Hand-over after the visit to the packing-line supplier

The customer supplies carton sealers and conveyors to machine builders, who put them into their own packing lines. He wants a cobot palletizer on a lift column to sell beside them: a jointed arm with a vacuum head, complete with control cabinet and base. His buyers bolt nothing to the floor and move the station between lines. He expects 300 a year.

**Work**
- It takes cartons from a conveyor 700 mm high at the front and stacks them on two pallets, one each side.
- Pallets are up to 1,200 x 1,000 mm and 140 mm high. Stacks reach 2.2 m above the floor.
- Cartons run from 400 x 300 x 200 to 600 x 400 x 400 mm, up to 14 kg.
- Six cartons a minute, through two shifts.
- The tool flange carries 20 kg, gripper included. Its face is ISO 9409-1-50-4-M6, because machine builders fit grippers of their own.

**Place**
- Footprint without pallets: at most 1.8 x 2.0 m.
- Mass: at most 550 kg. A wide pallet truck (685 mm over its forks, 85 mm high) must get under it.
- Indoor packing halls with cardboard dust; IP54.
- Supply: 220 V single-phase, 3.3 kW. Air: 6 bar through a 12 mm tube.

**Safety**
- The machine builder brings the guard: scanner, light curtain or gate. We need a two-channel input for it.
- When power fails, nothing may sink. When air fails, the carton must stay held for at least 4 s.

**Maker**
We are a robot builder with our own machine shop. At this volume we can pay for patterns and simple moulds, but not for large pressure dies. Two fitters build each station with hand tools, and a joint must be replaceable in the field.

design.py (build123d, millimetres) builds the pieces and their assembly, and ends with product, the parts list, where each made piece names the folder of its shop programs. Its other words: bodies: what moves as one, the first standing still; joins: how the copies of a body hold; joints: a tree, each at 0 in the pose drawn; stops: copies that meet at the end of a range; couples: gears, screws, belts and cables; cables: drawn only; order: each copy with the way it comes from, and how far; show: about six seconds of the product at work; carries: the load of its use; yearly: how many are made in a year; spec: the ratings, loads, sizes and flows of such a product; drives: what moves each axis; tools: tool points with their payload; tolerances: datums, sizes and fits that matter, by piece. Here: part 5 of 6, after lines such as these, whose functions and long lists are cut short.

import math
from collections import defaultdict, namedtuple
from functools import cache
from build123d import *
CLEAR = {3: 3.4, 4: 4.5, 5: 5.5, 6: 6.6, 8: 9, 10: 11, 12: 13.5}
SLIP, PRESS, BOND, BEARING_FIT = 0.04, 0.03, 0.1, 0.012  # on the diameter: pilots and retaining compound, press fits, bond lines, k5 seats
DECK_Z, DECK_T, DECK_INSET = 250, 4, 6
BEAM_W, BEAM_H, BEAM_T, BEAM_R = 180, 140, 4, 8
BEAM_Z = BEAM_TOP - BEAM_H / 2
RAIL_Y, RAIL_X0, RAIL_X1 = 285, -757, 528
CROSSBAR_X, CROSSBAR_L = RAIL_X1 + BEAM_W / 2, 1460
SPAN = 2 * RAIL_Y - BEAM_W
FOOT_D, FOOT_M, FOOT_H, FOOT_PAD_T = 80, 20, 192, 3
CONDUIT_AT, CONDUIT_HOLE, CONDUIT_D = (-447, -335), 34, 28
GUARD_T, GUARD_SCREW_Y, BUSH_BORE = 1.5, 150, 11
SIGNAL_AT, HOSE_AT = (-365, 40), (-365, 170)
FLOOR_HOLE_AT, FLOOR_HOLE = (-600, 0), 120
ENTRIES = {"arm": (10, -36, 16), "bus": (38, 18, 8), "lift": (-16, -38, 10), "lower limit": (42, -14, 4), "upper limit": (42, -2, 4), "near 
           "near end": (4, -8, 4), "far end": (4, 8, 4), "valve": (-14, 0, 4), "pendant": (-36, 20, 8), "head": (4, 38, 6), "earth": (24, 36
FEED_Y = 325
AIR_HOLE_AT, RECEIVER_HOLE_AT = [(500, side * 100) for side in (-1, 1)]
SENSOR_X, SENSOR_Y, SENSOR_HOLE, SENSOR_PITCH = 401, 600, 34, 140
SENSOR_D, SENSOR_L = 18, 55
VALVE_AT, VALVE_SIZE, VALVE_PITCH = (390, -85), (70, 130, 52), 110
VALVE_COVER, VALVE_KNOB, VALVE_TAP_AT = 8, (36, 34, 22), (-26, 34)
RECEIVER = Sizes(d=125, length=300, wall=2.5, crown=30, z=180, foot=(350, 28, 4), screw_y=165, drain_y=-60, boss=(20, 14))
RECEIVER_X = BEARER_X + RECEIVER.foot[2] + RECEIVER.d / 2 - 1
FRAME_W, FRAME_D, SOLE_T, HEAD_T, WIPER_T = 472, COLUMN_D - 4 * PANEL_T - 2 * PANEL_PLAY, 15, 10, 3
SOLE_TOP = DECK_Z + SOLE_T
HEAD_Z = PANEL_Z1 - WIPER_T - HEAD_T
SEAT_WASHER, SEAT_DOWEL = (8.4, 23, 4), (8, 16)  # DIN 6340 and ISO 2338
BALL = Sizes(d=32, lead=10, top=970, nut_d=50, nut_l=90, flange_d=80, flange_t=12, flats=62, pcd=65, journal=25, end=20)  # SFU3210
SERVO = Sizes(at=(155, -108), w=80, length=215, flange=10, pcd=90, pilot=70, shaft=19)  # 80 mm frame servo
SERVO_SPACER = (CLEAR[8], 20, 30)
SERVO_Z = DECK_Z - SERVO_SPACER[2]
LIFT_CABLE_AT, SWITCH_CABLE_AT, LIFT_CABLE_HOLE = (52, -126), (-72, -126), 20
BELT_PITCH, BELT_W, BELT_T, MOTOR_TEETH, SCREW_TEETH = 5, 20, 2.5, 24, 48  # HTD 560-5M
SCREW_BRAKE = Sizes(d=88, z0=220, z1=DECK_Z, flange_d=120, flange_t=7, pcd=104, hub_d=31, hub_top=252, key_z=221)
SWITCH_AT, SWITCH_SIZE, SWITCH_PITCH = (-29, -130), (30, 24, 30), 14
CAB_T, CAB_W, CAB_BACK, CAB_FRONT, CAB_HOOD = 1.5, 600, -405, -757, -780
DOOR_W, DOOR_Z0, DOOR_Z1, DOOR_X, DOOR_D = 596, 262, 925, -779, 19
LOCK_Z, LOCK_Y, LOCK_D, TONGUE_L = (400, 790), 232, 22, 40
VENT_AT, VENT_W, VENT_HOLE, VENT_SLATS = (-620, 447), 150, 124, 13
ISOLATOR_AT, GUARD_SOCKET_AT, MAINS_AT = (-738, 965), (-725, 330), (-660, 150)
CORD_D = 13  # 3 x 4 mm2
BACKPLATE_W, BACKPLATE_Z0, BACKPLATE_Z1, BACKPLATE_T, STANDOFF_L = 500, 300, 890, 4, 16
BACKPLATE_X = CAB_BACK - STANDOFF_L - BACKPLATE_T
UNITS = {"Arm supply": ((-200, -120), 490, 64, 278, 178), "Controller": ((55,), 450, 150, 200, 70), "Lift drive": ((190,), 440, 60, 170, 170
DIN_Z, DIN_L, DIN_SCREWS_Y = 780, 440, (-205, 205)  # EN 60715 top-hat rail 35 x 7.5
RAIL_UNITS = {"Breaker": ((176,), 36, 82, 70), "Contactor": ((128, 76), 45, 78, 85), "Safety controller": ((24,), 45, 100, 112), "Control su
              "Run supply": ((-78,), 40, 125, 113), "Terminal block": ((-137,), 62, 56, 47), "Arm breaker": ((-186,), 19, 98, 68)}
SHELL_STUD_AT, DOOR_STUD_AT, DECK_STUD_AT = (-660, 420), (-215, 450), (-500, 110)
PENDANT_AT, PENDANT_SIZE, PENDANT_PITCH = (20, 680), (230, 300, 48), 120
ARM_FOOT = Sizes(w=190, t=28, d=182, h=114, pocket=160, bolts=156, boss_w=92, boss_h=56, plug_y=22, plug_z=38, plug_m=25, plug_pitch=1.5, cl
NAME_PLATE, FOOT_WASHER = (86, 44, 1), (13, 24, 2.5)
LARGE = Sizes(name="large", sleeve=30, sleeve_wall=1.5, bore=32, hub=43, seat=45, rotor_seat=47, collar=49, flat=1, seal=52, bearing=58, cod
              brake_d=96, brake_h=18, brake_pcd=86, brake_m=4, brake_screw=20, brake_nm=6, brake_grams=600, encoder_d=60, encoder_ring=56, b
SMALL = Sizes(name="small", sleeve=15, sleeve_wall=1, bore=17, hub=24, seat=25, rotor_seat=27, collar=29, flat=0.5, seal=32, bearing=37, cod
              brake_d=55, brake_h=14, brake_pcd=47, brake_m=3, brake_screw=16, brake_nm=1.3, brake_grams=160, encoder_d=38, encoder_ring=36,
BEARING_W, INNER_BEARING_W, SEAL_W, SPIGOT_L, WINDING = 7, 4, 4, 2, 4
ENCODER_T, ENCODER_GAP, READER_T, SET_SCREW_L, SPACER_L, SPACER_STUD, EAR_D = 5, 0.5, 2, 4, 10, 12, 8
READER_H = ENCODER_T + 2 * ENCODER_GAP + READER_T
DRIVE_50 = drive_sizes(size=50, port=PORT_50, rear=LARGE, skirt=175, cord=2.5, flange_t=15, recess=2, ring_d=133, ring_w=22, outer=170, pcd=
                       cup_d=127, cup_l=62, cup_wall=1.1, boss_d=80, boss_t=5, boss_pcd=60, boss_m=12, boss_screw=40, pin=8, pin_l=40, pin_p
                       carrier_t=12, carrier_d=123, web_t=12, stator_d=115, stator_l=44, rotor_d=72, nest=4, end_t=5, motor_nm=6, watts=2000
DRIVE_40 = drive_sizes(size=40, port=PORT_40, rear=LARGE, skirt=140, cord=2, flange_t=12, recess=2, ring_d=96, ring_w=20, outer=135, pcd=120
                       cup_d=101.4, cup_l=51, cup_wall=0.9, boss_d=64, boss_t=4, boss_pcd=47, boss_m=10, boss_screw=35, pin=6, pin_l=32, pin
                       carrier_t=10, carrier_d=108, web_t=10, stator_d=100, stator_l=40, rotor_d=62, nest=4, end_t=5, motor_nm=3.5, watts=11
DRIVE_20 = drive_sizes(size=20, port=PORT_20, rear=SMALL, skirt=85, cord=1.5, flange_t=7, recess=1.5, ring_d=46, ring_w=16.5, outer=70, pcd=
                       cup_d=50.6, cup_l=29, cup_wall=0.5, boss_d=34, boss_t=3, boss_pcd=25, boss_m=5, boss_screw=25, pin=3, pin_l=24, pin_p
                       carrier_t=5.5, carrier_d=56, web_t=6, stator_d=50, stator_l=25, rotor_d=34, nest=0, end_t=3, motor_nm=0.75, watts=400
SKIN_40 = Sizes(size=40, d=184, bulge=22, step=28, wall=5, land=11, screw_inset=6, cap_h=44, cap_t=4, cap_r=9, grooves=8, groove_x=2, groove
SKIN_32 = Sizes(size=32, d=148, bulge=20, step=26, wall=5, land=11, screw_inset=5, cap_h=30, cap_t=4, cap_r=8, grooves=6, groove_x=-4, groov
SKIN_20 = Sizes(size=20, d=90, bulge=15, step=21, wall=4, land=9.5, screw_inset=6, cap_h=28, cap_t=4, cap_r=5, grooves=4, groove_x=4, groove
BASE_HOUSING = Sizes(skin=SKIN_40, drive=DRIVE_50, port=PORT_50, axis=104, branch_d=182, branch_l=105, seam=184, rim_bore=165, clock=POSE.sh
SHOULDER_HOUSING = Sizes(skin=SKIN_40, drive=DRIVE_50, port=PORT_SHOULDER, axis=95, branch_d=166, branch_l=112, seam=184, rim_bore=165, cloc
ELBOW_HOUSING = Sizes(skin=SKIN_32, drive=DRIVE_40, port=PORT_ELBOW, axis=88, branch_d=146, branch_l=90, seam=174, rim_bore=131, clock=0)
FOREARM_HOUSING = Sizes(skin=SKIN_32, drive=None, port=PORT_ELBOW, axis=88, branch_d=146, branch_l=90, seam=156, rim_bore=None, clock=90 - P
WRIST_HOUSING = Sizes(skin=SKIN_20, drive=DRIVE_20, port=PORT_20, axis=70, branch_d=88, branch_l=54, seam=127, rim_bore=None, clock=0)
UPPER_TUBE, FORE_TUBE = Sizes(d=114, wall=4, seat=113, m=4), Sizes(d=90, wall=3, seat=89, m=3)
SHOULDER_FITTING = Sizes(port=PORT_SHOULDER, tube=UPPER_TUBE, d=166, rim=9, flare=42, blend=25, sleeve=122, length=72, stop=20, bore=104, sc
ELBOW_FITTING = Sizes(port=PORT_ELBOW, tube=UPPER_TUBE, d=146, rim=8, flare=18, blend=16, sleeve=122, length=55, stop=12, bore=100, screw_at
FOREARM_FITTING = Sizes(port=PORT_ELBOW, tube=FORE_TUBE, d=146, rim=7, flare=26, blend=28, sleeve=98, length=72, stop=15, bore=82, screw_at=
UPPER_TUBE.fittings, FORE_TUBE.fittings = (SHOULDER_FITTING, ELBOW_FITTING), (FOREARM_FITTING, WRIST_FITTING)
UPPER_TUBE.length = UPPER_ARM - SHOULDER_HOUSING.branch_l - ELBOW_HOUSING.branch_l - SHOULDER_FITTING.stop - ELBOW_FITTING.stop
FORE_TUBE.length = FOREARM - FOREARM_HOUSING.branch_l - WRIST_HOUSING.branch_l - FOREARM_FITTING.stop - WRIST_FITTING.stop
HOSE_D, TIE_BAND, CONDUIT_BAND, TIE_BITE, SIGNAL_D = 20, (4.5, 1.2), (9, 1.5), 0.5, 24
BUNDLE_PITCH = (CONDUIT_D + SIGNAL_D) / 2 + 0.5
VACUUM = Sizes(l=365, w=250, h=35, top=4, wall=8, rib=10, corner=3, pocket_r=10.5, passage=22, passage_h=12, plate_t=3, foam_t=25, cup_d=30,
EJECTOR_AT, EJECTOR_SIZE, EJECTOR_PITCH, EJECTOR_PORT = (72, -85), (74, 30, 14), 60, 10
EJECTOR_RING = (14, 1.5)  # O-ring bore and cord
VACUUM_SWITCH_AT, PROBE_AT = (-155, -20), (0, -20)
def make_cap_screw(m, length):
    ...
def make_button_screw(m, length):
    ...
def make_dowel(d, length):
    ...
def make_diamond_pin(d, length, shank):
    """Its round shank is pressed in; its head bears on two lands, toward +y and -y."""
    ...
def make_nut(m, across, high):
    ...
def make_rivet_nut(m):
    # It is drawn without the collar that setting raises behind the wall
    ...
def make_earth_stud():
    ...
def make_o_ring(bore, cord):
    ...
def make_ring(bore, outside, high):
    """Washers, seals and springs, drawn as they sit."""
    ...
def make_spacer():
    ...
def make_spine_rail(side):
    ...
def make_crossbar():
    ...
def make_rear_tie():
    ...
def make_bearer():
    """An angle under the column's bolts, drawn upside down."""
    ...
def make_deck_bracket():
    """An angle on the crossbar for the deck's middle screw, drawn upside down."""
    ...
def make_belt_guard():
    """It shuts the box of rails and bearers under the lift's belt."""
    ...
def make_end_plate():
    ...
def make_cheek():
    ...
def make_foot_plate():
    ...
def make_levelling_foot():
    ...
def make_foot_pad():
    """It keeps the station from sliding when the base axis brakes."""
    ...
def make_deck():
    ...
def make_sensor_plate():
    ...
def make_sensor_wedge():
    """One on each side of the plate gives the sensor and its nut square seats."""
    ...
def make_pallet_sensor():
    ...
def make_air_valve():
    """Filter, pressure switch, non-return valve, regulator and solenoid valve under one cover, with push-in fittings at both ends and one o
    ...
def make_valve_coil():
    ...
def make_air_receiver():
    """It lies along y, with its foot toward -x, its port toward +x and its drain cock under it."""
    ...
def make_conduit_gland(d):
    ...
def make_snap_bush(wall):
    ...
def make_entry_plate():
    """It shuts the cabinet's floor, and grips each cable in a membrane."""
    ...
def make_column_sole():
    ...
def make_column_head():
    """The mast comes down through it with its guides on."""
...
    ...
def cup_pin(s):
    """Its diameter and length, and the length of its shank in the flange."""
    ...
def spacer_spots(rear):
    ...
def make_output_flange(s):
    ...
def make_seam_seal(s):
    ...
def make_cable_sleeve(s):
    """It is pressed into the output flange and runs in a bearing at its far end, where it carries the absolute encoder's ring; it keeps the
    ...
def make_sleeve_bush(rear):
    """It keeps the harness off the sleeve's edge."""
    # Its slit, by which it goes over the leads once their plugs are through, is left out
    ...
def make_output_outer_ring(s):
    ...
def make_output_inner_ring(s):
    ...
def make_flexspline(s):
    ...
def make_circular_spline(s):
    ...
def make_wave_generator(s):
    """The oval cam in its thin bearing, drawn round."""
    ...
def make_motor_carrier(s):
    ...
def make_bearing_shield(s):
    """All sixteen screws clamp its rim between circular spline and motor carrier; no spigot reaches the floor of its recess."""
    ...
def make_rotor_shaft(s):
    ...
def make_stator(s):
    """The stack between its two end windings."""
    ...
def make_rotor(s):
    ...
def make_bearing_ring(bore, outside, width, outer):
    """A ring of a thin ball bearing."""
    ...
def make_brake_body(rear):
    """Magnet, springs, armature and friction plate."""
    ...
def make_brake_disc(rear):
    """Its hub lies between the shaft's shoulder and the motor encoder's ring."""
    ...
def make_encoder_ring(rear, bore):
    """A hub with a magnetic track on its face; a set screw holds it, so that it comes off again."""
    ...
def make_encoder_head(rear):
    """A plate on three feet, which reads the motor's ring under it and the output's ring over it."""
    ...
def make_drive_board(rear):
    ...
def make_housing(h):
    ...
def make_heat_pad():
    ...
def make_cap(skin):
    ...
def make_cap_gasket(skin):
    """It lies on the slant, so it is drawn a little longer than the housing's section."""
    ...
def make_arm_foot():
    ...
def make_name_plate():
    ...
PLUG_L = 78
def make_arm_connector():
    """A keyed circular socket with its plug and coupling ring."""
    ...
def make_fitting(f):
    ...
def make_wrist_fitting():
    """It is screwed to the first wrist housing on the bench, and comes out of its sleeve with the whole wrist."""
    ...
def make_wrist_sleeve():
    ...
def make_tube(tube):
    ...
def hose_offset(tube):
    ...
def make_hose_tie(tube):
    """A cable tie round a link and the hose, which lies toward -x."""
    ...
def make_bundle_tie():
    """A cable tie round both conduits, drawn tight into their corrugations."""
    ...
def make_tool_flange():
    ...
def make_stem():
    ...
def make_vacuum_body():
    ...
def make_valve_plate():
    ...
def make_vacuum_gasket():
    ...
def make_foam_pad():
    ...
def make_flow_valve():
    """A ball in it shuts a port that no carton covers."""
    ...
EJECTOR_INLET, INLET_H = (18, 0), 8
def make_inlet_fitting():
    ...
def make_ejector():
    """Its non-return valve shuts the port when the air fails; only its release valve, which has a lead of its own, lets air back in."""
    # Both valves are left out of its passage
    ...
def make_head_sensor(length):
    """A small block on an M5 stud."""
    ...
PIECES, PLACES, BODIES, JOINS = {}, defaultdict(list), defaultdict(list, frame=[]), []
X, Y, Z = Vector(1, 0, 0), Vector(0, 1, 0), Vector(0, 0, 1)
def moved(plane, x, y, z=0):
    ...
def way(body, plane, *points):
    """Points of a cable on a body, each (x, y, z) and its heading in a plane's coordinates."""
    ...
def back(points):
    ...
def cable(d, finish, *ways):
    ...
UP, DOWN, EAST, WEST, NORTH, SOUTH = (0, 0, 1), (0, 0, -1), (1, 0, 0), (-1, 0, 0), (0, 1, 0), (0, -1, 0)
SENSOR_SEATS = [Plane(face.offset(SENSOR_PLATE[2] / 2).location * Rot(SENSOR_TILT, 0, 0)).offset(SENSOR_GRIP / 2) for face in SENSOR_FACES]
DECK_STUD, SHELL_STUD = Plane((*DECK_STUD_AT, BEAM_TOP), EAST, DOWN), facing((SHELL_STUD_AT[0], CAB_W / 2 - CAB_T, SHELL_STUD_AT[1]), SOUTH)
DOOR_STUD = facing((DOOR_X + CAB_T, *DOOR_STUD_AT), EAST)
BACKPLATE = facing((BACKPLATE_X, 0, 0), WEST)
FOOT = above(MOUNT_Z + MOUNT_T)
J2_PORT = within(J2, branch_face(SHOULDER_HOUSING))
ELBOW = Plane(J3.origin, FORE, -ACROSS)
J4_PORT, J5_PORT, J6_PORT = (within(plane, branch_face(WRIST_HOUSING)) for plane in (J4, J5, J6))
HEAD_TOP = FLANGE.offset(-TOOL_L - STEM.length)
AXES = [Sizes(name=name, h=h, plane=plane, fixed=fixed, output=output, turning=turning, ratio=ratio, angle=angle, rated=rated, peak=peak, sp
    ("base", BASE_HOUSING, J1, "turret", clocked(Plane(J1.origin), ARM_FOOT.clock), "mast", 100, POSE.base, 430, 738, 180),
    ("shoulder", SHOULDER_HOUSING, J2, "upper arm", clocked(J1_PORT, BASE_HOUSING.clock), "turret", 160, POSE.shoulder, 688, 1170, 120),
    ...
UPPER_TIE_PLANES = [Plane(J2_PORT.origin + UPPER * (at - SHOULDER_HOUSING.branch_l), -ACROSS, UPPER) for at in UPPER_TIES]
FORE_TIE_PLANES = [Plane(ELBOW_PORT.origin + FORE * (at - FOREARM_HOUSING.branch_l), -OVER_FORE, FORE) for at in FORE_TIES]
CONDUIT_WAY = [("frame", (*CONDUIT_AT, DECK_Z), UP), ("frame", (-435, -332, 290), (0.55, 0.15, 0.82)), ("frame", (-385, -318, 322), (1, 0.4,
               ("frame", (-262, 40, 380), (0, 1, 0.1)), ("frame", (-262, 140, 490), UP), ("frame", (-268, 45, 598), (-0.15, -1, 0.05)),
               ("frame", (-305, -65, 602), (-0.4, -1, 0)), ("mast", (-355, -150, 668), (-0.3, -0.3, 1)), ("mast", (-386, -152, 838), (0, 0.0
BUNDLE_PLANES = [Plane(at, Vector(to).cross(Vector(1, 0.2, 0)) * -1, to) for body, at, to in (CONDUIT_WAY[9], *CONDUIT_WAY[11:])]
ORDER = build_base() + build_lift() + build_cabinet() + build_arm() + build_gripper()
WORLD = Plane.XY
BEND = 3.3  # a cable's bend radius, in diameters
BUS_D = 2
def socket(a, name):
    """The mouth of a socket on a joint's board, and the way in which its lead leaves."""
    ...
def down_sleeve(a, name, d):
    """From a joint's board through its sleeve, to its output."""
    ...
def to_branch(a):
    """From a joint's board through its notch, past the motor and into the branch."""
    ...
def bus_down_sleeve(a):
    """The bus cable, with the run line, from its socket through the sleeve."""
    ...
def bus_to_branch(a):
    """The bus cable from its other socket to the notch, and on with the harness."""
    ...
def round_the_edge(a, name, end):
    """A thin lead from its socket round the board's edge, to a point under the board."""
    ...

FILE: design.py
def wire_arm():
    base, shoulder, elbow, pitch, yaw, roll = AXES
    power = lambda a: down_sleeve(a, "wrists", SMALL.harness) if a is elbow else down_sleeve(a, "sleeve", a.h.drive.rear.harness)
    for side, thick, thin, finish, sleeve, branch in ((-1, LARGE.harness, SMALL.harness, "black rubber", power, to_branch), (1, BUS_D, BUS_D, "#2a4fa8 rubber", bus_down_sleeve, bus_to_branch)):
        cable(thick, finish, way("mast", FOOT, ((14 - ARM_FOOT.w / 2, side * ARM_FOOT.plug_y, ARM_FOOT.plug_z), EAST), ((0, 0, ARM_FOOT.h - 25), UP)), back(sleeve(base)))
        cable(thick, finish, branch(base), back(sleeve(shoulder)[:-1]))
        cable(thick, finish, branch(shoulder), way("upper arm", J2_PORT, ((0, 0, 150), UP), ((0, 0, UPPER_TUBE.length - 100), UP)), back(branch(elbow)))
        cable(thin, finish, sleeve(elbow), way("forearm", ELBOW, ((0, 0, FOREARM_HOUSING.axis - 45), UP), ((45, 0, FOREARM_HOUSING.axis), EAST)), way("forearm", J4_PORT, ((0, 0, 40), DOWN)), back(branch(pitch)))
        for a, b in ((pitch, yaw), (yaw, roll)):
            cable(thin, finish, sleeve(a), back(branch(b)))
    for a in AXES:
        s, rear = a.h.drive, a.h.drive.rear
        x, z, r, top = rear.lead_x, s.stator_z1 - rear.motor_lead, BEND * rear.motor_lead, socket(a, "motor")[0]
        for y, pin in ((k * rear.motor_lead, k * rear.board.phase_pitch) for k in (-1, 0, 1)):
            cable(rear.motor_lead, "#d06a1e rubber", way(a.fixed, a.plane, ((2 - s.stator_d / 2, y, z), WEST), ((x + r, y, z), WEST), ((x, y, z + r), UP), ((x, pin, top.Z - r), UP), ((x + r, pin, top.Z), EAST), (top + Y * pin, EAST)))
        # The brake's lead leaves by its end face, where the housing's web passes it
        y, ear, r = socket(a, "brake")[0].Y, spacer_spots(rear)[1], BEND * 2
        x = -math.sqrt(rear.brake_pcd**2 / 4 - y**2)
        cable(2, "#c0281e rubber", round_the_edge(a, "brake", (x - r, y, s.encoder_z + r)), way(a.fixed, a.plane, ((x, y, s.encoder_z), DOWN)))
        cable(2, "white rubber", round_the_edge(a, "encoders", (ear[0] - EAR_D / 2, ear[1], s.encoder_z + READER_H - READER_T / 2)))


def terminal(name, dy=0, dz=0, copy=0):
    """A terminal on the front of a unit in the cabinet: y, z and how far it stands off the backplate."""
    if name in UNITS:
        ys, z, w, h, depth = UNITS[name]
        return ys[copy] + dy, z + dz, depth
    ys, w, h, depth = RAIL_UNITS[name]
    return ys[copy] + dy, DIN_Z + dz, 7.5 + depth * (1 if abs(dz) < h / 4 else 0.7)


def patch(d, finish, a, b, high=128):
    """A lead from one terminal to another, in an arch over the units."""
    run = Vector(b[0] - a[0], b[1] - a[1], 0)
    r, to, high = min(run.length / 2, 8 * d), run.normalized(), max(high, a[2] + 2, b[2] + 2)
    a0, b0 = Vector(a[0], a[1], high), Vector(b[0], b[1], high)
    crown = [(a0 + to * r + Z * r, to)] + ([(b0 - to * r + Z * r, to)] if run.length > 2 * r + 1 else [])
    cable(d, finish, way("frame", BACKPLATE, (a, UP), (a0, UP), *crown, (b0, DOWN), (b, DOWN)))


def through_entry(name):
    x, y = FLOOR_HOLE_AT[0] + ENTRIES[name][0], FLOOR_HOLE_AT[1] + ENTRIES[name][1]
    return way("frame", WORLD, ((x, y, DECK_Z + 15), DOWN), ((x, y, DECK_Z - 15), DOWN))


def out_of_cabinet(name, finish, a, *ways, d=None, over=0):
    """A cable from a terminal, down over what stands below it and through the entry plate, and on."""
    x, y, z = through_entry(name)[0][1]
    hanging = ((min(x, BACKPLATE_X - max(a[2], over) - 62), (y - a[0]) / 2, (a[1] + z) / 2 + 20), (0, 1.3 * (y + a[0]), z - a[1]))
    cable(d or ENTRIES[name][2], finish, way("frame", BACKPLATE, (a, UP)), way("frame", WORLD, hanging), through_entry(name), *ways)


def to_panel(a, face, depth):
    """From a terminal to the back of a unit in the desk."""
    return way("frame", BACKPLATE, (a, UP)) + way("frame", WORLD, ((-615, -a[0], a[1] + 70), UP)) + way("frame", face, ((0, 0, -depth), UP))

def wire_cabinet():
    live, plus, signal = "#6b3f22 rubber", "#c0281e rubber", "#2a4fa8 rubber"
    (gx, gy), (ix, iz), (sx, sz), wall, safe = MAINS_AT, ISOLATOR_AT, SHELL_STUD_AT, CAB_W / 2, "#e2c21c rubber"
    cable(CORD_D, "black rubber", way("frame", WORLD, ((gx - 360, gy, CORD_D / 2), EAST), ((gx - 150, gy, CORD_D / 2), EAST), ((gx, gy, 160), UP), ((gx, gy, DECK_Z + 30), UP),
                                      ((gx - 40, gy, 500), UP), ((ix + 20, gy, iz - 100), UP), ((ix, wall - 45, iz), NORTH)))
    cable(7, live, way("frame", WORLD, ((ix + 4, wall - 45, iz + 4), SOUTH), ((ix + 70, 160, iz), (1, -1, 0)), ((-560, 0, iz - 45), SOUTH), ((-570, -RAIL_UNITS["Breaker"][0][0], DIN_Z + 85), DOWN)),
          way("frame", BACKPLATE, (terminal("Breaker", 0, 32), DOWN)))
    # The cord's earth goes to the shell's stud; backplate, door and deck each have their own lead from there
    earth, star = "#9fb52a rubber", way("frame", SHELL_STUD, ((0, 0, 12), UP))
    cable(4, earth, star, way("frame", WORLD, ((gx, gy + 12, DECK_Z + 60), DOWN), ((gx, gy + 3, DECK_Z + 12), DOWN)))
    cable(4, earth, star, way("frame", WORLD, ((sx + 10, 150, sz + 110), (0, -1, 1)), ((-560, -EARTH_AT[0], EARTH_AT[1]), EAST)), way("frame", BACKPLATE, ((EARTH_AT[0], EARTH_AT[1], 5), DOWN)))
    cable(4, earth, star, way("frame", WORLD, ((sx, 120, 400), (-0.1, -1, -0.2)), ((-700, -150, 330), SOUTH)), way("door", DOOR_STUD, ((0, 0, 12), DOWN)))
    cable(4, earth, star, way("frame", WORLD, ((sx + 30, 130, 360), (0.2, -1, -0.6))), through_entry("earth"), way("frame", DECK_STUD, ((-30, 30, 55), (1, -1, 0)), ((0, 0, 12), DOWN)))
    for d, finish, a, b, high in (
            (6, live, terminal("Breaker", 0, -32), terminal("Contactor", 12, -30), 100), (6, live, terminal("Contactor", 12, 30), terminal("Contactor", 12, 30, 1), 100),
            *[(6, live, terminal("Contactor", 4 + 7 * k, -30, 1), terminal("Arm supply", 20, 120, k), 190) for k in (0, 1)], (6, live, terminal("Contactor", 18, -30, 1), terminal("Lift drive", 0, 70), 175),
            *[(4, live, terminal("Breaker", 10, 32), terminal(name, 0, 50), high) for name, high in (("Control supply", 150), ("Run supply", 160))],
            (4, plus, terminal("Control supply", 0, -50), terminal("Terminal block", 20, -20), 128), (4, plus, terminal("Terminal block", 0, -20), terminal("Controller", -60, 85), 160),
            (3, plus, terminal("Terminal block", 20, 20), terminal("Safety controller", 0, 40), 135), (3, plus, terminal("Terminal block", -20, 20), terminal("Lift drive", -15, 55), 185),
            (3, signal, terminal("Safety controller", 0, 10), terminal("Contactor", 0, 10, 1), 128), (3, signal, terminal("Safety controller", 0, -10), terminal("Contactor", 0, -10), 140),
            (3, signal, terminal("Safety controller", 0, -40), terminal("Controller", -40, 85), 128), (3, signal, terminal("Safety controller", 6, -22), terminal("Lift drive", 15, 55), 175),
            (5, signal, terminal("Controller", 60, 60), terminal("Lift drive", 0, 40), 175), (6, plus, terminal("Arm supply", 20, 90, 1), terminal("Brake shunt", -60, 10), 180),
            *[(7, plus, terminal("Arm supply", -10, 120, k), terminal("Arm breaker", 8 * k - 4, -35), 180) for k in (0, 1)],
            # The run line and the lift brakes' 24 V each pass a pole of both contactors
            (3, safe, terminal("Run supply", 0, -50), terminal("Contactor", -6, -30), 135), (3, safe, terminal("Terminal block", 8, -20), terminal("Contactor", -16, -30), 150),
            *[(3, safe, terminal("Contactor", y, 30), terminal("Contactor", y, 30, 1), 105 - y) for y in (-6, -16)],
            (3, safe, terminal("Contactor", -16, -30, 1), terminal("Lift drive", -15, 70), 175), (3, safe, terminal("Contactor", -16, -24, 1), terminal("Safety controller", 14, -40), 125)):
        patch(d, finish, a, b, high)
    for k, at in enumerate(PANEL_SPOTS):
        source = terminal("Safety controller", 6, 22) if k == 3 else terminal("Controller", (60, 40, 10, 0, 25)[k], 90)
        cable(4, safe if k == 3 else signal, to_panel(source, moved(SLOPE, *at), 45))
    x, z = GUARD_SOCKET_AT
    cable(5, safe, way("frame", BACKPLATE, (terminal("Safety controller", -15, 10), UP)), way("frame", WORLD, ((x, 60, 640), (0, 0.5, -1)), ((x, wall - 80, z + 68), DOWN), ((x, wall - 12, z), NORTH)))
    cable(3, plus, way("frame", BACKPLATE, (terminal("Terminal block", -20, -20), UP)), way("frame", WORLD, ((-660, 0, 600), (0, -1, -1)), ((VENT_AT[0], 58 - wall, VENT_AT[1]), SOUTH)))


def wire_base():
    grey, low = "#55585a rubber", 150
    (cx, cy), (sx, sy), (lx, ly), (wx, wy), (ax, ay) = CONDUIT_AT, SIGNAL_AT, LIFT_CABLE_AT, SWITCH_CABLE_AT, AIR_HOLE_AT
    frame = lambda *points: way("frame", WORLD, *points)
    out_of_cabinet("arm", "black rubber", terminal("Arm breaker", 0, 35), frame(((-520, -90, BEAM_Z - 15), (1, -0.6, 0)), ((cx, BEAM_W / 2 - RAIL_Y, BEAM_Z), SOUTH), ((cx, cy + 55, BEAM_Z), SOUTH), ((cx, cy, BEAM_Z + 55), UP), ((cx, cy, DECK_Z), UP)),
                   over=UNITS["Arm supply"][4])
    out_of_cabinet("bus", grey, terminal("Controller", -50, 40), frame(((sx - 100, sy, 185), EAST), ((sx, sy, DECK_Z - 10), UP), ((sx, sy, DECK_Z), UP)))
    out_of_cabinet("run line", "#e2c21c rubber", terminal("Contactor", -6, -30, 1), frame(((sx - 100, sy + 7, 185), EAST), ((sx, sy + 7, DECK_Z - 10), UP), ((sx, sy + 7, DECK_Z), UP)))
    out_of_cabinet("lift", "#d06a1e rubber", terminal("Lift drive", 0, 10), frame(((-500, -110, low - 30), EAST), ((lx - 35, ly, low - 30), EAST), ((lx, ly, low + 5), UP), ((lx, ly, SERVO_Z + SERVO.length), UP),
                                                                                         (((lx + SERVO.at[0]) / 2, ly, SERVO_Z + SERVO.length + 52), EAST), ((SERVO.at[0], ly, SERVO_Z + SERVO.length), DOWN)))
    for k, z in enumerate((SOLE_TOP + 22, HEAD_Z - 15)):
        x = wx + (2.5, -2.5)[k]
        out_of_cabinet(("lower limit", "upper limit")[k], grey, terminal("Controller", 10 + 12 * k, 20), frame(((-480, -40 + 8 * k, low), EAST), ((x - 20, wy, low - 20 + 5 * k), EAST), ((x, wy, low + 5 * k), UP), ((x, wy, z - 18), UP), ((x + 18, wy, z), EAST), ((SWITCH_AT[0] - SWITCH_SIZE[0] / 2, wy, z), EAST)))
    toward, z = Vector(-wx, -wy, 0).normalized(), SCREW_BRAKE.z0 + 10
    out_of_cabinet("screw brake", "black rubber", terminal("Safety controller", -14, -40), frame(((-480, -50, low - 12), EAST), ((wx - 20, wy + 3.3, low - 12), EAST), ((wx, wy + 3.3, low + 8), UP), ((wx, wy + 3.3, z - 16), UP),
                                                                                                 (Vector(wx, wy + 3.3, z) + toward * 16, toward), (Z * z - toward * SCREW_BRAKE.d / 2, toward)))
    under = RECEIVER.z - RECEIVER.d / 2 - 6
    for k, side in enumerate((-1, 1)):
        tails = [way("frame", seat, ((0, 0, -SENSOR_L), UP)) for seat in SENSOR_SEATS[k::2]]
        out_of_cabinet(("near side", "far side")[k], grey, terminal("Controller", -10 - 12 * k, 20), frame(((-480, 12 * side, low - 10), EAST), ((RECEIVER_X, 20 * side, under), EAST), ((SENSOR_X, 90 * side, low - 10), (0, side, 0.7)), ((SENSOR_X, side * (SPAN / 2 - 20), BEAM_Z), (0, side, 0)),
                                                                                               ((SENSOR_X, side * (SPAN / 2 + 15), BEAM_Z), (0, side, 0))), tails[0])
        out_of_cabinet(("near end", "far end")[k], grey, terminal("Controller", -34 - 12 * k, 10), frame(((-480, 4 * side, low - 10), EAST), ((RECEIVER_X, 4 * side, under), EAST), ((RAIL_X1 - 20, 4 * side, BEAM_Z), EAST), ((RAIL_X1 + 15, 4 * side, BEAM_Z), EAST), ((CROSSBAR_X + 40, 130 * side, BEAM_Z), (0, side, 0)),
                                                                                             ((CROSSBAR_X + 20, side * (SENSOR_Y - 45), BEAM_Z + 20), (0, side, 0))), tails[1])
    vx, vy, vz, half = *VALVE_AT, DECK_Z + 30, VALVE_SIZE[1] / 2 - 16
    out_of_cabinet("valve", "black rubber", terminal("Controller", 34, 10), frame(((-480, -20, low - 20), EAST), ((RECEIVER_X, ay - 11, under), EAST), ((ax - 80, ay - 11, under), EAST), ((ax, ay - 11, low + 50), UP), ((ax, ay - 11, DECK_Z + 20), UP),
                                                                                    ((vx + 20, vy - 5, DECK_Z + 120), WEST), ((vx - VALVE_SIZE[0] / 2 - 38, vy + 20, DECK_Z + VALVE_SIZE[2] + 14), DOWN)))
    # The pendant's cable hangs over it in three turns; the two channels each of its stop button and enabling switch run in the same sheath, and leave it for the safety controller
    (py, pz), (w, h, t) = PENDANT_AT, PENDANT_SIZE
    loop = ((-w / 2 - 12, -h / 2, UP), (-w / 2 - 12, h / 2 - 18, UP), (20 - w / 2, h / 2 + 14, NORTH), (w / 2 - 20, h / 2 + 14, NORTH), (w / 2 + 12, h / 2 - 18, DOWN), (w / 2 + 12, -h / 2, DOWN), (0, 20 - h, SOUTH))
    turns = [((DOOR_X - 7 - 1.7 * k, py + y, pz + z), to) for k, (y, z, to) in enumerate(3 * loop)]
    to_pendant = frame(((-680, -60, 60), (-1, -1, -0.3)), ((-790, -150, 40), (-1, -0.3, 0.4)), ((-815, -150, 230), UP)) + way("door", WORLD, *turns[:-1], ((DOOR_X - 34, py + 55, pz - h / 2 - 65), SOUTH), ((DOOR_X - 24, py, pz - h / 2), UP))
    out_of_cabinet("pendant", "#c0504a rubber", terminal("Controller", -20, 60), to_pendant)
    out_of_cabinet("pendant", "#e2c21c rubber", terminal("Safety controller", -6, 22), to_pendant, d=4)

    # Air comes in by the clear tube, along the deck from the operator's end, and goes on in an 8 mm tube inside the hose
    # The loops of both conduits and of the hose are long enough for the whole stroke and half a turn of the base each way; they are drawn as they hang with the lift down
    cable(12, "clear", frame(((RAIL_X0 - 263, FEED_Y, 6), EAST), ((RAIL_X0 - 160, FEED_Y, 120), (0.2, 0, 1)), ((RAIL_X0 - 20, FEED_Y, DECK_Z + 6), EAST), ((200, FEED_Y, DECK_Z + 6), EAST),
                             ((400, 300, DECK_Z + 20), (1, -0.3, 0)), ((690, 160, DECK_Z + 35), (0.7, -1, 0)), ((700, -130, DECK_Z + 25), (-0.4, -1, 0)),
                             ((520, -255, DECK_Z + 15), WEST), ((vx, vy - half - 25, vz), NORTH), ((vx, vy - half, vz), NORTH)))
    (tx, ty), (rx, ry) = (vx + VALVE_TAP_AT[0], vy + VALVE_TAP_AT[1]), RECEIVER_HOLE_AT
    cable(10, "clear", frame(((tx, ty, DECK_Z + VALVE_SIZE[2] + 18), UP), (((tx + rx) / 2, (ty + ry) / 2, DECK_Z + 130), (rx - tx, ry - ty, 0)), ((rx, ry, DECK_Z + 30), DOWN), ((rx, ry, RECEIVER.z + 50), DOWN),
                             ((rx - 50, ry, RECEIVER.z), WEST), ((RECEIVER_X + RECEIVER.d / 2 + RECEIVER.boss[1], ry, RECEIVER.z), WEST)))
    plug_x, plug_z = -ARM_FOOT.w / 2 - PLUG_L, FOOT.origin.Z + ARM_FOOT.plug_z
    cable(CONDUIT_D, "black rubber", *[way(body, WORLD, (at, to)) for body, at, to in CONDUIT_WAY], way("mast", WORLD, ((plug_x, -ARM_FOOT.plug_y, plug_z), EAST)))
    low_tie, *high_ties = [way("mast", plane, ((-BUNDLE_PITCH, 0, 0), UP)) for plane in BUNDLE_PLANES]
    cable(SIGNAL_D, "black rubber", frame(((sx, sy, DECK_Z), UP), ((-335, 115, 375), (0.4, 1, 0.5)), ((-296, 285, 510), UP), ((-298, 175, 635), SOUTH),
                                          ((-314, 40, 555), (-0.1, -1, -0.4)), ((-345, -70, 560), (-0.3, -1, 0.9))), low_tie,
          way("mast", WORLD, ((-372, -122, 838), (0, 0.08, 1))), *high_ties, way("mast", WORLD, ((plug_x, ARM_FOOT.plug_y, plug_z), EAST)))
    hx, hy = HOSE_AT
    on_upper = [way("upper arm", plane, ((-hose_offset(UPPER_TUBE), 0, 0), UP)) for plane in UPPER_TIE_PLANES]
    on_fore = [way("forearm", plane, ((-hose_offset(FORE_TUBE), 0, 0), UP)) for plane in FORE_TIE_PLANES]
    inlet = HEAD_TOP.from_local_coords((EJECTOR_AT[0] + EJECTOR_INLET[0], EJECTOR_AT[1], EJECTOR_SIZE[2] + INLET_H))
    end = inlet + Vector(16, 0, 34)
    up_the_arm = [frame(((hx, hy, low + 75), UP), ((hx, hy, DECK_Z + 15), UP), ((hx + 65, hy + 35, DECK_Z + 85), (1, 0.2, 0)), ((40, 200, DECK_Z + 70), EAST), ((190, 195, 470), UP), ((40, 190, 640), (-1, 0, 0.35))),
                  way("mast", WORLD, ((-205, 200, 960), (-0.1, 0, 1)), ((-170, 225, 1235), (0.4, 0.5, 1))),
                  way("turret", WORLD, ((-125, 340, 1350), (0.2, 1, 1)), ((-70, 395, 1490), (0.5, -0.2, 1))), way("upper arm", WORLD, ((45, 305, 1595), (1, -0.7, 0.7))), *on_upper,
                  way("upper arm", WORLD, ((255, 310, 2205), (0.5, 0.6, 1)), ((325, 305, 2360), (0.25, -0.6, 1)), ((330, 175, 2392), (-0.15, -1, -0.35))),
                  way("forearm", WORLD, ((305, 55, 2305), (-0.1, -0.9, -1))), *on_fore,
                  way("wrist", WORLD, ((770, -150, 1917), (1, -0.2, -0.08))), way("hand", WORLD, ((900, -172, 1908), (1, -0.1, -0.02))),
                  way("tool", WORLD, ((1062, -180, 1770), DOWN), (end, (-0.45, 0, -1)))]
    cable(HOSE_D, "black rubber", frame(((vx, vy + half, vz), NORTH), ((vx + 35, vy + half + 80, vz + 50), (1, 0, 0.9)), ((ax, ay + 85, DECK_Z + 120), (0.2, -1, 0)), ((ax, ay + 3, DECK_Z + 40), DOWN), ((ax, ay + 3, DECK_Z - 30), DOWN),
                                        ((ax - 80, ay + 80, under), (-1, 1, -0.2)), ((RECEIVER_X, 70, under - 8), (-1, 0.8, 0)), ((150, hy - 40, low - 10), WEST), ((hx + 85, hy - 15, low - 10), (-1, 0.2, 0))), *up_the_arm)
    cable(8, "clear", way("tool", WORLD, (end, (-0.45, 0, -1)), (inlet, (-0.3, 0, -1))))

    # The leads of the head's two sensors and of the ejector's release valve run in the hose, beside the air tube
    edge, lying, (ex, ey) = VACUUM.w / 2, 2.2, EJECTOR_AT
    for side, (x, z), over_top in ((-1, VACUUM_SWITCH_AT, (((-115, -108, lying), EAST), ((ex, -108, lying), EAST), ((ex + 26, -102, 26), (0.2, 0.4, 1)))),
                                   (1, PROBE_AT, (((70, 40, lying), (0.6, -1, 0)), ((ex + 42, -35, lying), SOUTH), ((ex + 34, -68, 26), (-0.2, -0.6, 1))))):
        cable(4, "black rubber", way("tool", HEAD_TOP, ((x, side * (edge + 4.5), z + 8), UP), ((x, side * (edge + 4.5), -4), UP), ((x + 3, side * (edge - 9), 9.5), (0.4, -side, 0)), *over_top), way("tool", WORLD, (end, (0.2, -0.2 * side, 1))))
    cable(3, "black rubber", way("tool", HEAD_TOP, ((ex + EJECTOR_SIZE[0] / 2, ey, 7), EAST), ((ex + EJECTOR_SIZE[0] / 2 + 12, ey, 19), UP), ((ex + 36, ey, 45), (-0.5, 0, 1))), way("tool", WORLD, (end, (0.45, 0, 1))))
    out_of_cabinet("head", grey, terminal("Controller", 46, 10), frame(((hx - 85, hy - 40, low - 10), (1, 0.6, 0))), *up_the_arm)


wire_arm()
wire_cabinet()
wire_base()

if __name__ == "__main__":
    assembly = Compound(children=[
        *[at * make_crossbar() for at in PLACES["Crossbar"]],  # Crossbar
        *[at * make_spine_rail(-1) for at in PLACES["Near rail"]],  # Near rail
        *[at * make_spine_rail(1) for at in PLACES["Far rail"]],  # Far rail
        *[at * make_rear_tie() for at in PLACES["Rear tie"]],  # Rear tie
        *[at * make_bearer() for at in PLACES["Bearer"]],  # Bearer
        *[at * make_deck_bracket() for at in PLACES["Deck bracket"]],  # Deck bracket
        *[at * make_end_plate() for at in PLACES["End plate"]],  # End plate
        *[at * make_cheek() for at in PLACES["Cheek"]],  # Cheek
        *[at * make_foot_plate() for at in PLACES["Foot plate"]],  # Foot plate
        *[at * make_levelling_foot() for at in PLACES["Levelling foot"]],  # Levelling foot
        *[at * make_foot_pad() for at in PLACES["Foot pad"]],  # Foot pad
        *[at * make_nut(FOOT_M, 30, 18) for at in PLACES["Lock nut M20"]],  # Lock nut M20
        *[at * make_sensor_plate() for at in PLACES["Sensor plate"]],  # Sensor plate
        *[at * make_sensor_wedge() for at in PLACES["Sensor wedge"]],  # Sensor wedge
        *[at * make_pallet_sensor() for at in PLACES["Pallet sensor"]],  # Pallet sensor
        *[at * make_nut(SENSOR_D, 24, 5) for at in PLACES["Panel nut M18"]],  # Panel nut M18
        *[at * make_deck() for at in PLACES["Deck"]],  # Deck
        *[at * make_conduit_gland(HOSE_D) for at in PLACES["Conduit gland 20"]],  # Conduit gland 20
        *[at * make_rivet_nut(6) for at in PLACES["Rivet nut M6"]],  # Rivet nut M6
        *[at * make_rivet_nut(8) for at in PLACES["Rivet nut M8"]],  # Rivet nut M8
        *[at * make_air_valve() for at in PLACES["Air valve"]],  # Air valve
        *[at * make_valve_coil() for at in PLACES["Valve coil"]],  # Valve coil
        *[at * make_air_receiver() for at in PLACES["Air receiver"]],  # Air receiver
        *[at * make_earth_stud() for at in PLACES["Earth stud"]],  # Earth stud
        *[at * make_ring(CLEAR[6], 12, 1) for at in PLACES["Stud lug"]],  # Stud lug
        *[at * make_nut(6, 10, 5.2) for at in PLACES["Nut M6"]],  # Nut M6
        *[at * make_conduit_gland(CONDUIT_D) for at in PLACES["Conduit gland 28"]],  # Conduit gland 28
        *[at * make_conduit_gland(SIGNAL_D) for at in PLACES["Conduit gland 24"]],  # Conduit gland 24
        *[at * make_column_sole() for at in PLACES["Column sole"]],  # Column sole
        *[at * make_upright() for at in PLACES["Upright"]],  # Upright
        *[at * make_rail_seat() for at in PLACES["Rail seat"]],  # Rail seat
        *[at * make_seat_shim() for at in PLACES["Seat shim"]],  # Seat shim
        *[at * make_ring(*SEAT_WASHER) for at in PLACES["Seat washer"]],  # Seat washer
        *[at * make_corner_post() for at in PLACES["Corner post"]],  # Corner post
        *[at * make_column_head() for at in PLACES["Column head"]],  # Column head
        *[at * make_guide_rail() for at in PLACES["Guide rail"]],  # Guide rail
        *[at * make_support_housing() for at in PLACES["Support housing"]],  # Support housing
        *[at * make_support_ring() for at in PLACES["Support ring"]],  # Support ring
        *[at * make_buffer() for at in PLACES["Buffer"]],  # Buffer
        *[at * make_pedestal() for at in PLACES["Pedestal"]],  # Pedestal
        *[at * make_snap_bush(SOLE_T) for at in PLACES["Sole bush"]],  # Sole bush
        *[at * make_limit_switch() for at in PLACES["Limit switch"]],  # Limit switch
        *[at * make_mast() for at in PLACES["Mast"]],  # Mast
        *[at * make_nut_plate() for at in PLACES["Nut plate"]],  # Nut plate
        *[at * make_mast_top() for at in PLACES["Mast top"]],  # Mast top
        *[at * make_block_pad() for at in PLACES["Block pad"]],  # Block pad
        *[at * make_guide_block() for at in PLACES["Guide block"]],  # Guide block
        *[at * make_ball_screw() for at in PLACES["Ball screw"]],  # Ball screw
        *[at * make_ball_nut() for at in PLACES["Ball nut"]],  # Ball nut
        *[at * make_stop_bar() for at in PLACES["Stop bar"]],  # Stop bar
        *[at * make_nut(BALL.journal, 36, 17) for at in PLACES["Bearing nut"]],  # Bearing nut
        *[at * make_servo_case() for at in PLACES["Servo case"]],  # Servo case
        *[at * make_servo_shaft() for at in PLACES["Servo shaft"]],  # Servo shaft
        *[at * make_servo_plate() for at in PLACES["Servo plate"]],  # Servo plate
        *[at * make_ring(*SERVO_SPACER) for at in PLACES["Servo spacer"]],  # Servo spacer
        *[at * make_drive_key() for at in PLACES["Drive key"]],  # Drive key
        *[at * make_pulley(SCREW_TEETH, BALL.end) for at in PLACES["Screw pulley"]],  # Screw pulley
        *[at * make_ring(CLEAR[6], 28, 3) for at in PLACES["End washer"]],  # End washer
        *[at * make_pulley(MOTOR_TEETH, SERVO.shaft) for at in PLACES["Motor pulley"]],  # Motor pulley
        *[at * make_belt() for at in PLACES["Belt"]],  # Belt
        *[at * make_screw_brake_body() for at in PLACES["Screw brake body"]],  # Screw brake body
        *[at * make_screw_brake_hub() for at in PLACES["Screw brake hub"]],  # Screw brake hub
        *[at * make_belt_guard() for at in PLACES["Belt guard"]],  # Belt guard
        *[at * make_snap_bush(GUARD_T) for at in PLACES["Snap bush"]],  # Snap bush
        *[at * make_end_panel() for at in PLACES["End panel"]],  # End panel
        *[at * make_face_panel() for at in PLACES["Face panel"]],  # Face panel
        *[at * make_wiper() for at in PLACES["Wiper"]],  # Wiper
        *[at * make_column_lid() for at in PLACES["Column lid"]],  # Column lid
        *[at * make_cabinet_shell() for at in PLACES["Cabinet shell"]],  # Cabinet shell
        *[at * make_cabinet_floor() for at in PLACES["Cabinet floor"]],  # Cabinet floor
        *[at * make_cabinet_top() for at in PLACES["Cabinet top"]],  # Cabinet top
        *[at * make_door_frame() for at in PLACES["Door frame"]],  # Door frame
        *[at * make_ring(6, STANDOFF_HOLE, STANDOFF_L) for at in PLACES["Standoff"]],  # Standoff
        *[at * make_seal_rim() for at in PLACES["Seal rim"]],  # Seal rim
        *[at * make_backplate() for at in PLACES["Backplate"]],  # Backplate
        *[at * make_unit("Arm supply") for at in PLACES["Arm supply"]],  # Arm supply
        *[at * make_unit("Controller") for at in PLACES["Controller"]],  # Controller
        *[at * make_unit("Lift drive") for at in PLACES["Lift drive"]],  # Lift drive
        *[at * make_unit("Brake shunt") for at in PLACES["Brake shunt"]],  # Brake shunt
        *[at * make_din_rail() for at in PLACES["DIN rail"]],  # DIN rail
        *[at * make_ring(CLEAR[4], 10, 1) for at in PLACES["Earth lug"]],  # Earth lug
        *[at * make_rail_unit("Breaker") for at in PLACES["Breaker"]],  # Breaker
        *[at * make_rail_unit("Contactor") for at in PLACES["Contactor"]],  # Contactor
        *[at * make_rail_unit("Safety controller") for at in PLACES["Safety controller"]],  # Safety controller
        *[at * make_rail_unit("Control supply") for at in PLACES["Control supply"]],  # Control supply
        *[at * make_rail_unit("Run supply") for at in PLACES["Run supply"]],  # Run supply
        *[at * make_rail_unit("Terminal block") for at in PLACES["Terminal block"]],  # Terminal block
        *[at * make_rail_unit("Arm breaker") for at in PLACES["Arm breaker"]],  # Arm breaker
        *[at * make_panel_unit("button") for at in PLACES["Push button"]],  # Push button
        *[at * make_nut(LOCK_D, 27, 5) for at in PLACES["Panel nut M22"]],  # Panel nut M22
        *[at * make_panel_unit("stop") for at in PLACES["Stop button"]],  # Stop button
        *[at * make_panel_unit("lamp") for at in PLACES["Signal lamp"]],  # Signal lamp
        *[at * make_signal_tower() for at in PLACES["Signal tower"]],  # Signal tower
        *[at * make_panel_unit("isolator") for at in PLACES["Isolator"]],  # Isolator
        *[at * make_mains_gland() for at in PLACES["Mains gland"]],  # Mains gland
        *[at * make_guard_socket() for at in PLACES["Guard socket"]],  # Guard socket
        *[at * make_nut(20, 26, 5) for at in PLACES["Panel nut M20"]],  # Panel nut M20
        *[at * make_vent(58) for at in PLACES["Filter fan"]],  # Filter fan
        *[at * make_vent(18) for at in PLACES["Outlet filter"]],  # Outlet filter
        *[at * make_entry_plate() for at in PLACES["Entry plate"]],  # Entry plate
        *[at * make_door() for at in PLACES["Door"]],  # Door
        *[at * make_frame_leaf() for at in PLACES["Frame leaf"]],  # Frame leaf
        *[at * make_door_leaf() for at in PLACES["Door leaf"]],  # Door leaf
        *[at * make_pendant() for at in PLACES["Teach pendant"]],  # Teach pendant
        *[at * make_door_seal() for at in PLACES["Door seal"]],  # Door seal
        *[at * make_lock_barrel() for at in PLACES["Lock barrel"]],  # Lock barrel
        *[at * make_lock_spindle() for at in PLACES["Lock spindle"]],  # Lock spindle
        *[at * make_lock_tongue() for at in PLACES["Lock tongue"]],  # Lock tongue
        *[at * make_mount_plate() for at in PLACES["Mount plate"]],  # Mount plate
        *[at * make_arm_foot() for at in PLACES["Arm foot"]],  # Arm foot
        *[at * make_name_plate() for at in PLACES["Name plate"]],  # Name plate
        *[at * make_ring(*FOOT_WASHER) for at in PLACES["Washer M12"]],  # Washer M12
        *[at * make_arm_connector() for at in PLACES["Power connector"]],  # Power connector
        *[at * make_arm_connector() for at in PLACES["Signal connector"]],  # Signal connector
        *[at * make_rotor_shaft(DRIVE_50) for at in PLACES["Rotor shaft 50"]],  # Rotor shaft 50
        *[at * make_rotor(DRIVE_50) for at in PLACES["Rotor 50"]],  # Rotor 50
        *[at * make_bearing_ring(LARGE.seat, LARGE.bearing, BEARING_W, False) for at in PLACES["Bearing 6809 inner"]],  # Bearing 6809 inner
        *[at * make_bearing_ring(LARGE.seat, LARGE.bearing, BEARING_W, True) for at in PLACES["Bearing 6809 outer"]],  # Bearing 6809 outer
        *[at * make_bearing_ring(LARGE.sleeve, LARGE.inner, INNER_BEARING_W, False) for at in PLACES["Bearing 6706 inner"]],  # Bearing 6706 inner
        *[at * make_bearing_ring(LARGE.sleeve, LARGE.inner, INNER_BEARING_W, True) for at in PLACES["Bearing 6706 outer"]],  # Bearing 6706 outer
        *[at * make_ring(LARGE.sleeve - PRESS, LARGE.inner, LARGE.inner_seal_w) for at in PLACES["Sleeve seal large"]],  # Sleeve seal large
        *[at * make_bearing_shield(DRIVE_50) for at in PLACES["Bearing shield 50"]],  # Bearing shield 50
        *[at * make_ring(LARGE.seat, LARGE.seal, SEAL_W) for at in PLACES["Shaft seal large"]],  # Shaft seal large
        *[at * make_motor_carrier(DRIVE_50) for at in PLACES["Motor carrier 50"]],  # Motor carrier 50
        *[at * make_stator(DRIVE_50) for at in PLACES["Stator 50"]],  # Stator 50
        *[at * make_ring(LARGE.bearing - 6, LARGE.bearing - 0.3, LARGE.spring) for at in PLACES["Wave spring large"]],  # Wave spring large
        *[at * make_wave_generator(DRIVE_50) for at in PLACES["Wave generator 50 i100"]],  # Wave generator 50 i100
        *[at * make_output_flange(DRIVE_50) for at in PLACES["Output flange 50"]],  # Output flange 50

        *[at * make_seam_seal(DRIVE_50) for at in PLACES["Seam seal 50"]],  # Seam seal 50
        *[at * make_o_ring(DRIVE_50.pilot, DRIVE_50.ring_cord) for at in PLACES["Spline ring 50"]],  # Spline ring 50
        *[at * make_cable_sleeve(DRIVE_50) for at in PLACES["Cable sleeve 50"]],  # Cable sleeve 50
        *[at * make_output_outer_ring(DRIVE_50) for at in PLACES["Output outer ring 50"]],  # Output outer ring 50
        *[at * make_output_inner_ring(DRIVE_50) for at in PLACES["Output inner ring 50"]],  # Output inner ring 50
        *[at * make_flexspline(DRIVE_50) for at in PLACES["Flexspline 50 i100"]],  # Flexspline 50 i100
        *[at * make_circular_spline(DRIVE_50) for at in PLACES["Circular spline 50 i100"]],  # Circular spline 50 i100
        *[at * make_sleeve_bush(LARGE) for at in PLACES["Sleeve bush large"]],  # Sleeve bush large
        *[at * make_wave_generator(DRIVE_50) for at in PLACES["Wave generator 50 i160"]],  # Wave generator 50 i160
        *[at * make_flexspline(DRIVE_50) for at in PLACES["Flexspline 50 i160"]],  # Flexspline 50 i160
        *[at * make_circular_spline(DRIVE_50) for at in PLACES["Circular spline 50 i160"]],  # Circular spline 50 i160
        *[at * make_rotor_shaft(DRIVE_40) for at in PLACES["Rotor shaft 40"]],  # Rotor shaft 40
        *[at * make_rotor(DRIVE_40) for at in PLACES["Rotor 40"]],  # Rotor 40
        *[at * make_bearing_shield(DRIVE_40) for at in PLACES["Bearing shield 40"]],  # Bearing shield 40
        *[at * make_motor_carrier(DRIVE_40) for at in PLACES["Motor carrier 40"]],  # Motor carrier 40
        *[at * make_stator(DRIVE_40) for at in PLACES["Stator 40"]],  # Stator 40
        *[at * make_wave_generator(DRIVE_40) for at in PLACES["Wave generator 40 i120"]],  # Wave generator 40 i120
        *[at * make_output_flange(DRIVE_40) for at in PLACES["Output flange 40"]],  # Output flange 40
        *[at * make_seam_seal(DRIVE_40) for at in PLACES["Seam seal 40"]],  # Seam seal 40
        *[at * make_o_ring(DRIVE_40.pilot, DRIVE_40.ring_cord) for at in PLACES["Spline ring 40"]],  # Spline ring 40
        *[at * make_cable_sleeve(DRIVE_40) for at in PLACES["Cable sleeve 40"]],  # Cable sleeve 40
        *[at * make_output_outer_ring(DRIVE_40) for at in PLACES["Output outer ring 40"]],  # Output outer ring 40
        *[at * make_output_inner_ring(DRIVE_40) for at in PLACES["Output inner ring 40"]],  # Output inner ring 40
        *[at * make_flexspline(DRIVE_40) for at in PLACES["Flexspline 40 i120"]],  # Flexspline 40 i120
        *[at * make_circular_spline(DRIVE_40) for at in PLACES["Circular spline 40 i120"]],  # Circular spline 40 i120
        *[at * make_rotor_shaft(DRIVE_20) for at in PLACES["Rotor shaft 20"]],  # Rotor shaft 20
        *[at * make_rotor(DRIVE_20) for at in PLACES["Rotor 20"]],  # Rotor 20
        *[at * make_bearing_ring(SMALL.seat, SMALL.bearing, BEARING_W, False) for at in PLACES["Bearing 6805 inner"]],  # Bearing 6805 inner
        *[at * make_bearing_ring(SMALL.seat, SMALL.bearing, BEARING_W, True) for at in PLACES["Bearing 6805 outer"]],  # Bearing 6805 outer
        *[at * make_bearing_ring(SMALL.sleeve, SMALL.inner, INNER_BEARING_W, False) for at in PLACES["Bearing 6702 inner"]],  # Bearing 6702 inner
        *[at * make_bearing_ring(SMALL.sleeve, SMALL.inner, INNER_BEARING_W, True) for at in PLACES["Bearing 6702 outer"]],  # Bearing 6702 outer
        *[at * make_ring(SMALL.sleeve - PRESS, SMALL.inner, SMALL.inner_seal_w) for at in PLACES["Sleeve seal small"]],  # Sleeve seal small
        *[at * make_bearing_shield(DRIVE_20) for at in PLACES["Bearing shield 20"]],  # Bearing shield 20
        *[at * make_ring(SMALL.seat, SMALL.seal, SEAL_W) for at in PLACES["Shaft seal small"]],  # Shaft seal small
        *[at * make_motor_carrier(DRIVE_20) for at in PLACES["Motor carrier 20"]],  # Motor carrier 20
        *[at * make_stator(DRIVE_20) for at in PLACES["Stator 20"]],  # Stator 20
        *[at * make_ring(SMALL.bearing - 6, SMALL.bearing - 0.3, SMALL.spring) for at in PLACES["Wave spring small"]],  # Wave spring small
        *[at * make_wave_generator(DRIVE_20) for at in PLACES["Wave generator 20 i100"]],  # Wave generator 20 i100
        *[at * make_output_flange(DRIVE_20) for at in PLACES["Output flange 20"]],  # Output flange 20
        *[at * make_seam_seal(DRIVE_20) for at in PLACES["Seam seal 20"]],  # Seam seal 20
        *[at * make_o_ring(DRIVE_20.pilot, DRIVE_20.ring_cord) for at in PLACES["Spline ring 20"]],  # Spline ring 20
        *[at * make_cable_sleeve(DRIVE_20) for at in PLACES["Cable sleeve 20"]],  # Cable sleeve 20
        *[at * make_output_outer_ring(DRIVE_20) for at in PLACES["Output outer ring 20"]],  # Output outer ring 20
        *[at * make_output_inner_ring(DRIVE_20) for at in PLACES["Output inner ring 20"]],  # Output inner ring 20
        *[at * make_flexspline(DRIVE_20) for at in PLACES["Flexspline 20 i100"]],  # Flexspline 20 i100
        *[at * make_circular_spline(DRIVE_20) for at in PLACES["Circular spline 20 i100"]],  # Circular spline 20 i100
        *[at * make_sleeve_bush(SMALL) for at in PLACES["Sleeve bush small"]],  # Sleeve bush small
        *[at * make_housing(BASE_HOUSING) for at in PLACES["Base housing"]],  # Base housing
        *[at * make_brake_body(LARGE) for at in PLACES["Brake body large"]],  # Brake body large
        *[at * make_brake_disc(LARGE) for at in PLACES["Brake disc large"]],  # Brake disc large
        *[at * make_encoder_head(LARGE) for at in PLACES["Encoder head large"]],  # Encoder head large
        *[at * make_encoder_ring(LARGE, LARGE.hub) for at in PLACES["Motor encoder ring large"]],  # Motor encoder ring large
        *[at * make_encoder_ring(LARGE, LARGE.sleeve) for at in PLACES["Output encoder ring large"]],  # Output encoder ring large
        *[at * make_spacer() for at in PLACES["Spacer"]],  # Spacer
        *[at * make_drive_board(LARGE) for at in PLACES["Drive board large"]],  # Drive board large
        *[at * make_heat_pad() for at in PLACES["Heat pad"]],  # Heat pad
        *[at * make_cap_gasket(SKIN_40) for at in PLACES["Cap gasket 40"]],  # Cap gasket 40
        *[at * make_cap(SKIN_40) for at in PLACES["Cap 40"]],  # Cap 40
        *[at * make_housing(SHOULDER_HOUSING) for at in PLACES["Shoulder housing"]],  # Shoulder housing
        *[at * make_fitting(SHOULDER_FITTING) for at in PLACES["Shoulder fitting"]],  # Shoulder fitting
        *[at * make_fitting(ELBOW_FITTING) for at in PLACES["Elbow fitting"]],  # Elbow fitting
        *[at * make_tube(UPPER_TUBE) for at in PLACES["Upper tube"]],  # Upper tube
        *[at * make_housing(ELBOW_HOUSING) for at in PLACES["Elbow housing"]],  # Elbow housing
        *[at * make_housing(FOREARM_HOUSING) for at in PLACES["Forearm housing"]],  # Forearm housing
        *[at * make_cap_gasket(SKIN_32) for at in PLACES["Cap gasket 32"]],  # Cap gasket 32
        *[at * make_cap(SKIN_32) for at in PLACES["Cap 32"]],  # Cap 32
        *[at * make_fitting(FOREARM_FITTING) for at in PLACES["Forearm fitting"]],  # Forearm fitting
        *[at * make_wrist_fitting() for at in PLACES["Wrist fitting"]],  # Wrist fitting
        *[at * make_wrist_sleeve() for at in PLACES["Wrist sleeve"]],  # Wrist sleeve
        *[at * make_tube(FORE_TUBE) for at in PLACES["Forearm tube"]],  # Forearm tube
        *[at * make_housing(WRIST_HOUSING) for at in PLACES["Wrist housing"]],  # Wrist housing
        *[at * make_tool_flange() for at in PLACES["Tool flange"]],  # Tool flange
        *[at * make_brake_body(SMALL) for at in PLACES["Brake body small"]],  # Brake body small
        *[at * make_brake_disc(SMALL) for at in PLACES["Brake disc small"]],  # Brake disc small
        *[at * make_encoder_head(SMALL) for at in PLACES["Encoder head small"]],  # Encoder head small
        *[at * make_encoder_ring(SMALL, SMALL.hub) for at in PLACES["Motor encoder ring small"]],  # Motor encoder ring small
        *[at * make_encoder_ring(SMALL, SMALL.sleeve) for at in PLACES["Output encoder ring small"]],  # Output encoder ring small
        *[at * make_drive_board(SMALL) for at in PLACES["Drive board small"]],  # Drive board small
        *[at * make_cap_gasket(SKIN_20) for at in PLACES["Cap gasket 20"]],  # Cap gasket 20
        *[at * make_cap(SKIN_20) for at in PLACES["Cap 20"]],  # Cap 20
        *[at * make_vacuum_body() for at in PLACES["Vacuum body"]],  # Vacuum body
        *[at * make_valve_plate() for at in PLACES["Valve plate"]],  # Valve plate
        *[at * make_flow_valve() for at in PLACES["Flow valve"]],  # Flow valve
        *[at * make_foam_pad() for at in PLACES["Foam pad"]],  # Foam pad
        *[at * make_stem() for at in PLACES["Stem"]],  # Stem
        *[at * make_vacuum_gasket() for at in PLACES["Vacuum gasket"]],  # Vacuum gasket
        *[at * make_o_ring(*EJECTOR_RING) for at in PLACES["Ejector ring"]],  # Ejector ring
        *[at * make_ejector() for at in PLACES["Ejector"]],  # Ejector
        *[at * make_inlet_fitting() for at in PLACES["Inlet fitting"]],  # Inlet fitting
        *[at * make_head_sensor(38) for at in PLACES["Vacuum switch"]],  # Vacuum switch
        *[at * make_head_sensor(22) for at in PLACES["Carton probe"]],  # Carton probe
        *[at * make_hose_tie(UPPER_TUBE) for at in PLACES["Upper tie"]],  # Upper tie
        *[at * make_hose_tie(FORE_TUBE) for at in PLACES["Forearm tie"]],  # Forearm tie
        *[at * make_ring(CONDUIT_D - 2 * TIE_BITE, CONDUIT_D + 2 * (CONDUIT_BAND[1] - TIE_BITE), CONDUIT_BAND[0]) for at in PLACES["Conduit tie"]],  # Conduit tie
        *[at * make_bundle_tie() for at in PLACES["Bundle tie"]],  # Bundle tie
        *[at * make_button_screw(4, 8) for at in PLACES["Button screw M4x8"]],  # Button screw M4x8
        *[at * make_button_screw(5, 8) for at in PLACES["Button screw M5x8"]],  # Button screw M5x8
        *[at * make_button_screw(5, 10) for at in PLACES["Button screw M5x10"]],  # Button screw M5x10
        *[at * make_button_screw(5, 12) for at in PLACES["Button screw M5x12"]],  # Button screw M5x12
        *[at * make_button_screw(6, 20) for at in PLACES["Button screw M6x20"]],  # Button screw M6x20
        *[at * make_dowel(3, 10) for at in PLACES["Dowel 3x10"]],  # Dowel 3x10
        *[at * make_diamond_pin(*cup_pin(DRIVE_20)) for at in PLACES["Diamond pin 3x24"]],  # Diamond pin 3x24
        *[at * make_dowel(4, 12) for at in PLACES["Dowel 4x12"]],  # Dowel 4x12
        *[at * make_dowel(5, 14) for at in PLACES["Dowel 5x14"]],  # Dowel 5x14
        *[at * make_dowel(6, 16) for at in PLACES["Dowel 6x16"]],  # Dowel 6x16
        *[at * make_diamond_pin(*cup_pin(DRIVE_40)) for at in PLACES["Diamond pin 6x32"]],  # Diamond pin 6x32
        *[at * make_dowel(8, 16) for at in PLACES["Dowel 8x16"]],  # Dowel 8x16
        *[at * make_dowel(8, 24) for at in PLACES["Dowel 8x24"]],  # Dowel 8x24
        *[at * make_diamond_pin(*ARM_PIN) for at in PLACES["Diamond pin 8x24"]],  # Diamond pin 8x24
        *[at * make_diamond_pin(*cup_pin(DRIVE_50)) for at in PLACES["Diamond pin 8x40"]],  # Diamond pin 8x40
        *[at * make_cap_screw(3, 8) for at in PLACES["Screw M3x8"]],  # Screw M3x8
        *[at * make_cap_screw(3, 12) for at in PLACES["Screw M3x12"]],  # Screw M3x12
        *[at * make_cap_screw(3, 16) for at in PLACES["Screw M3x16"]],  # Screw M3x16
        *[at * make_cap_screw(3, 20) for at in PLACES["Screw M3x20"]],  # Screw M3x20
        *[at * make_cap_screw(3, 30) for at in PLACES["Screw M3x30"]],  # Screw M3x30
        *[at * make_cap_screw(4, 6) for at in PLACES["Screw M4x6"]],  # Screw M4x6
        *[at * make_cap_screw(4, 8) for at in PLACES["Screw M4x8"]],  # Screw M4x8
        *[at * make_cap_screw(4, 10) for at in PLACES["Screw M4x10"]],  # Screw M4x10
        *[at * make_cap_screw(4, 20) for at in PLACES["Screw M4x20"]],  # Screw M4x20
        *[at * make_cap_screw(4, 40) for at in PLACES["Screw M4x40"]],  # Screw M4x40
        *[at * make_cap_screw(5, 16) for at in PLACES["Screw M5x16"]],  # Screw M5x16
        *[at * make_cap_screw(5, 25) for at in PLACES["Screw M5x25"]],  # Screw M5x25
        *[at * make_cap_screw(6, 12) for at in PLACES["Screw M6x12"]],  # Screw M6x12
        *[at * make_cap_screw(6, 16) for at in PLACES["Screw M6x16"]],  # Screw M6x16
        *[at * make_cap_screw(6, 20) for at in PLACES["Screw M6x20"]],  # Screw M6x20
        *[at * make_cap_screw(6, 35) for at in PLACES["Screw M6x35"]],  # Screw M6x35
        *[at * make_cap_screw(6, 55) for at in PLACES["Screw M6x55"]],  # Screw M6x55
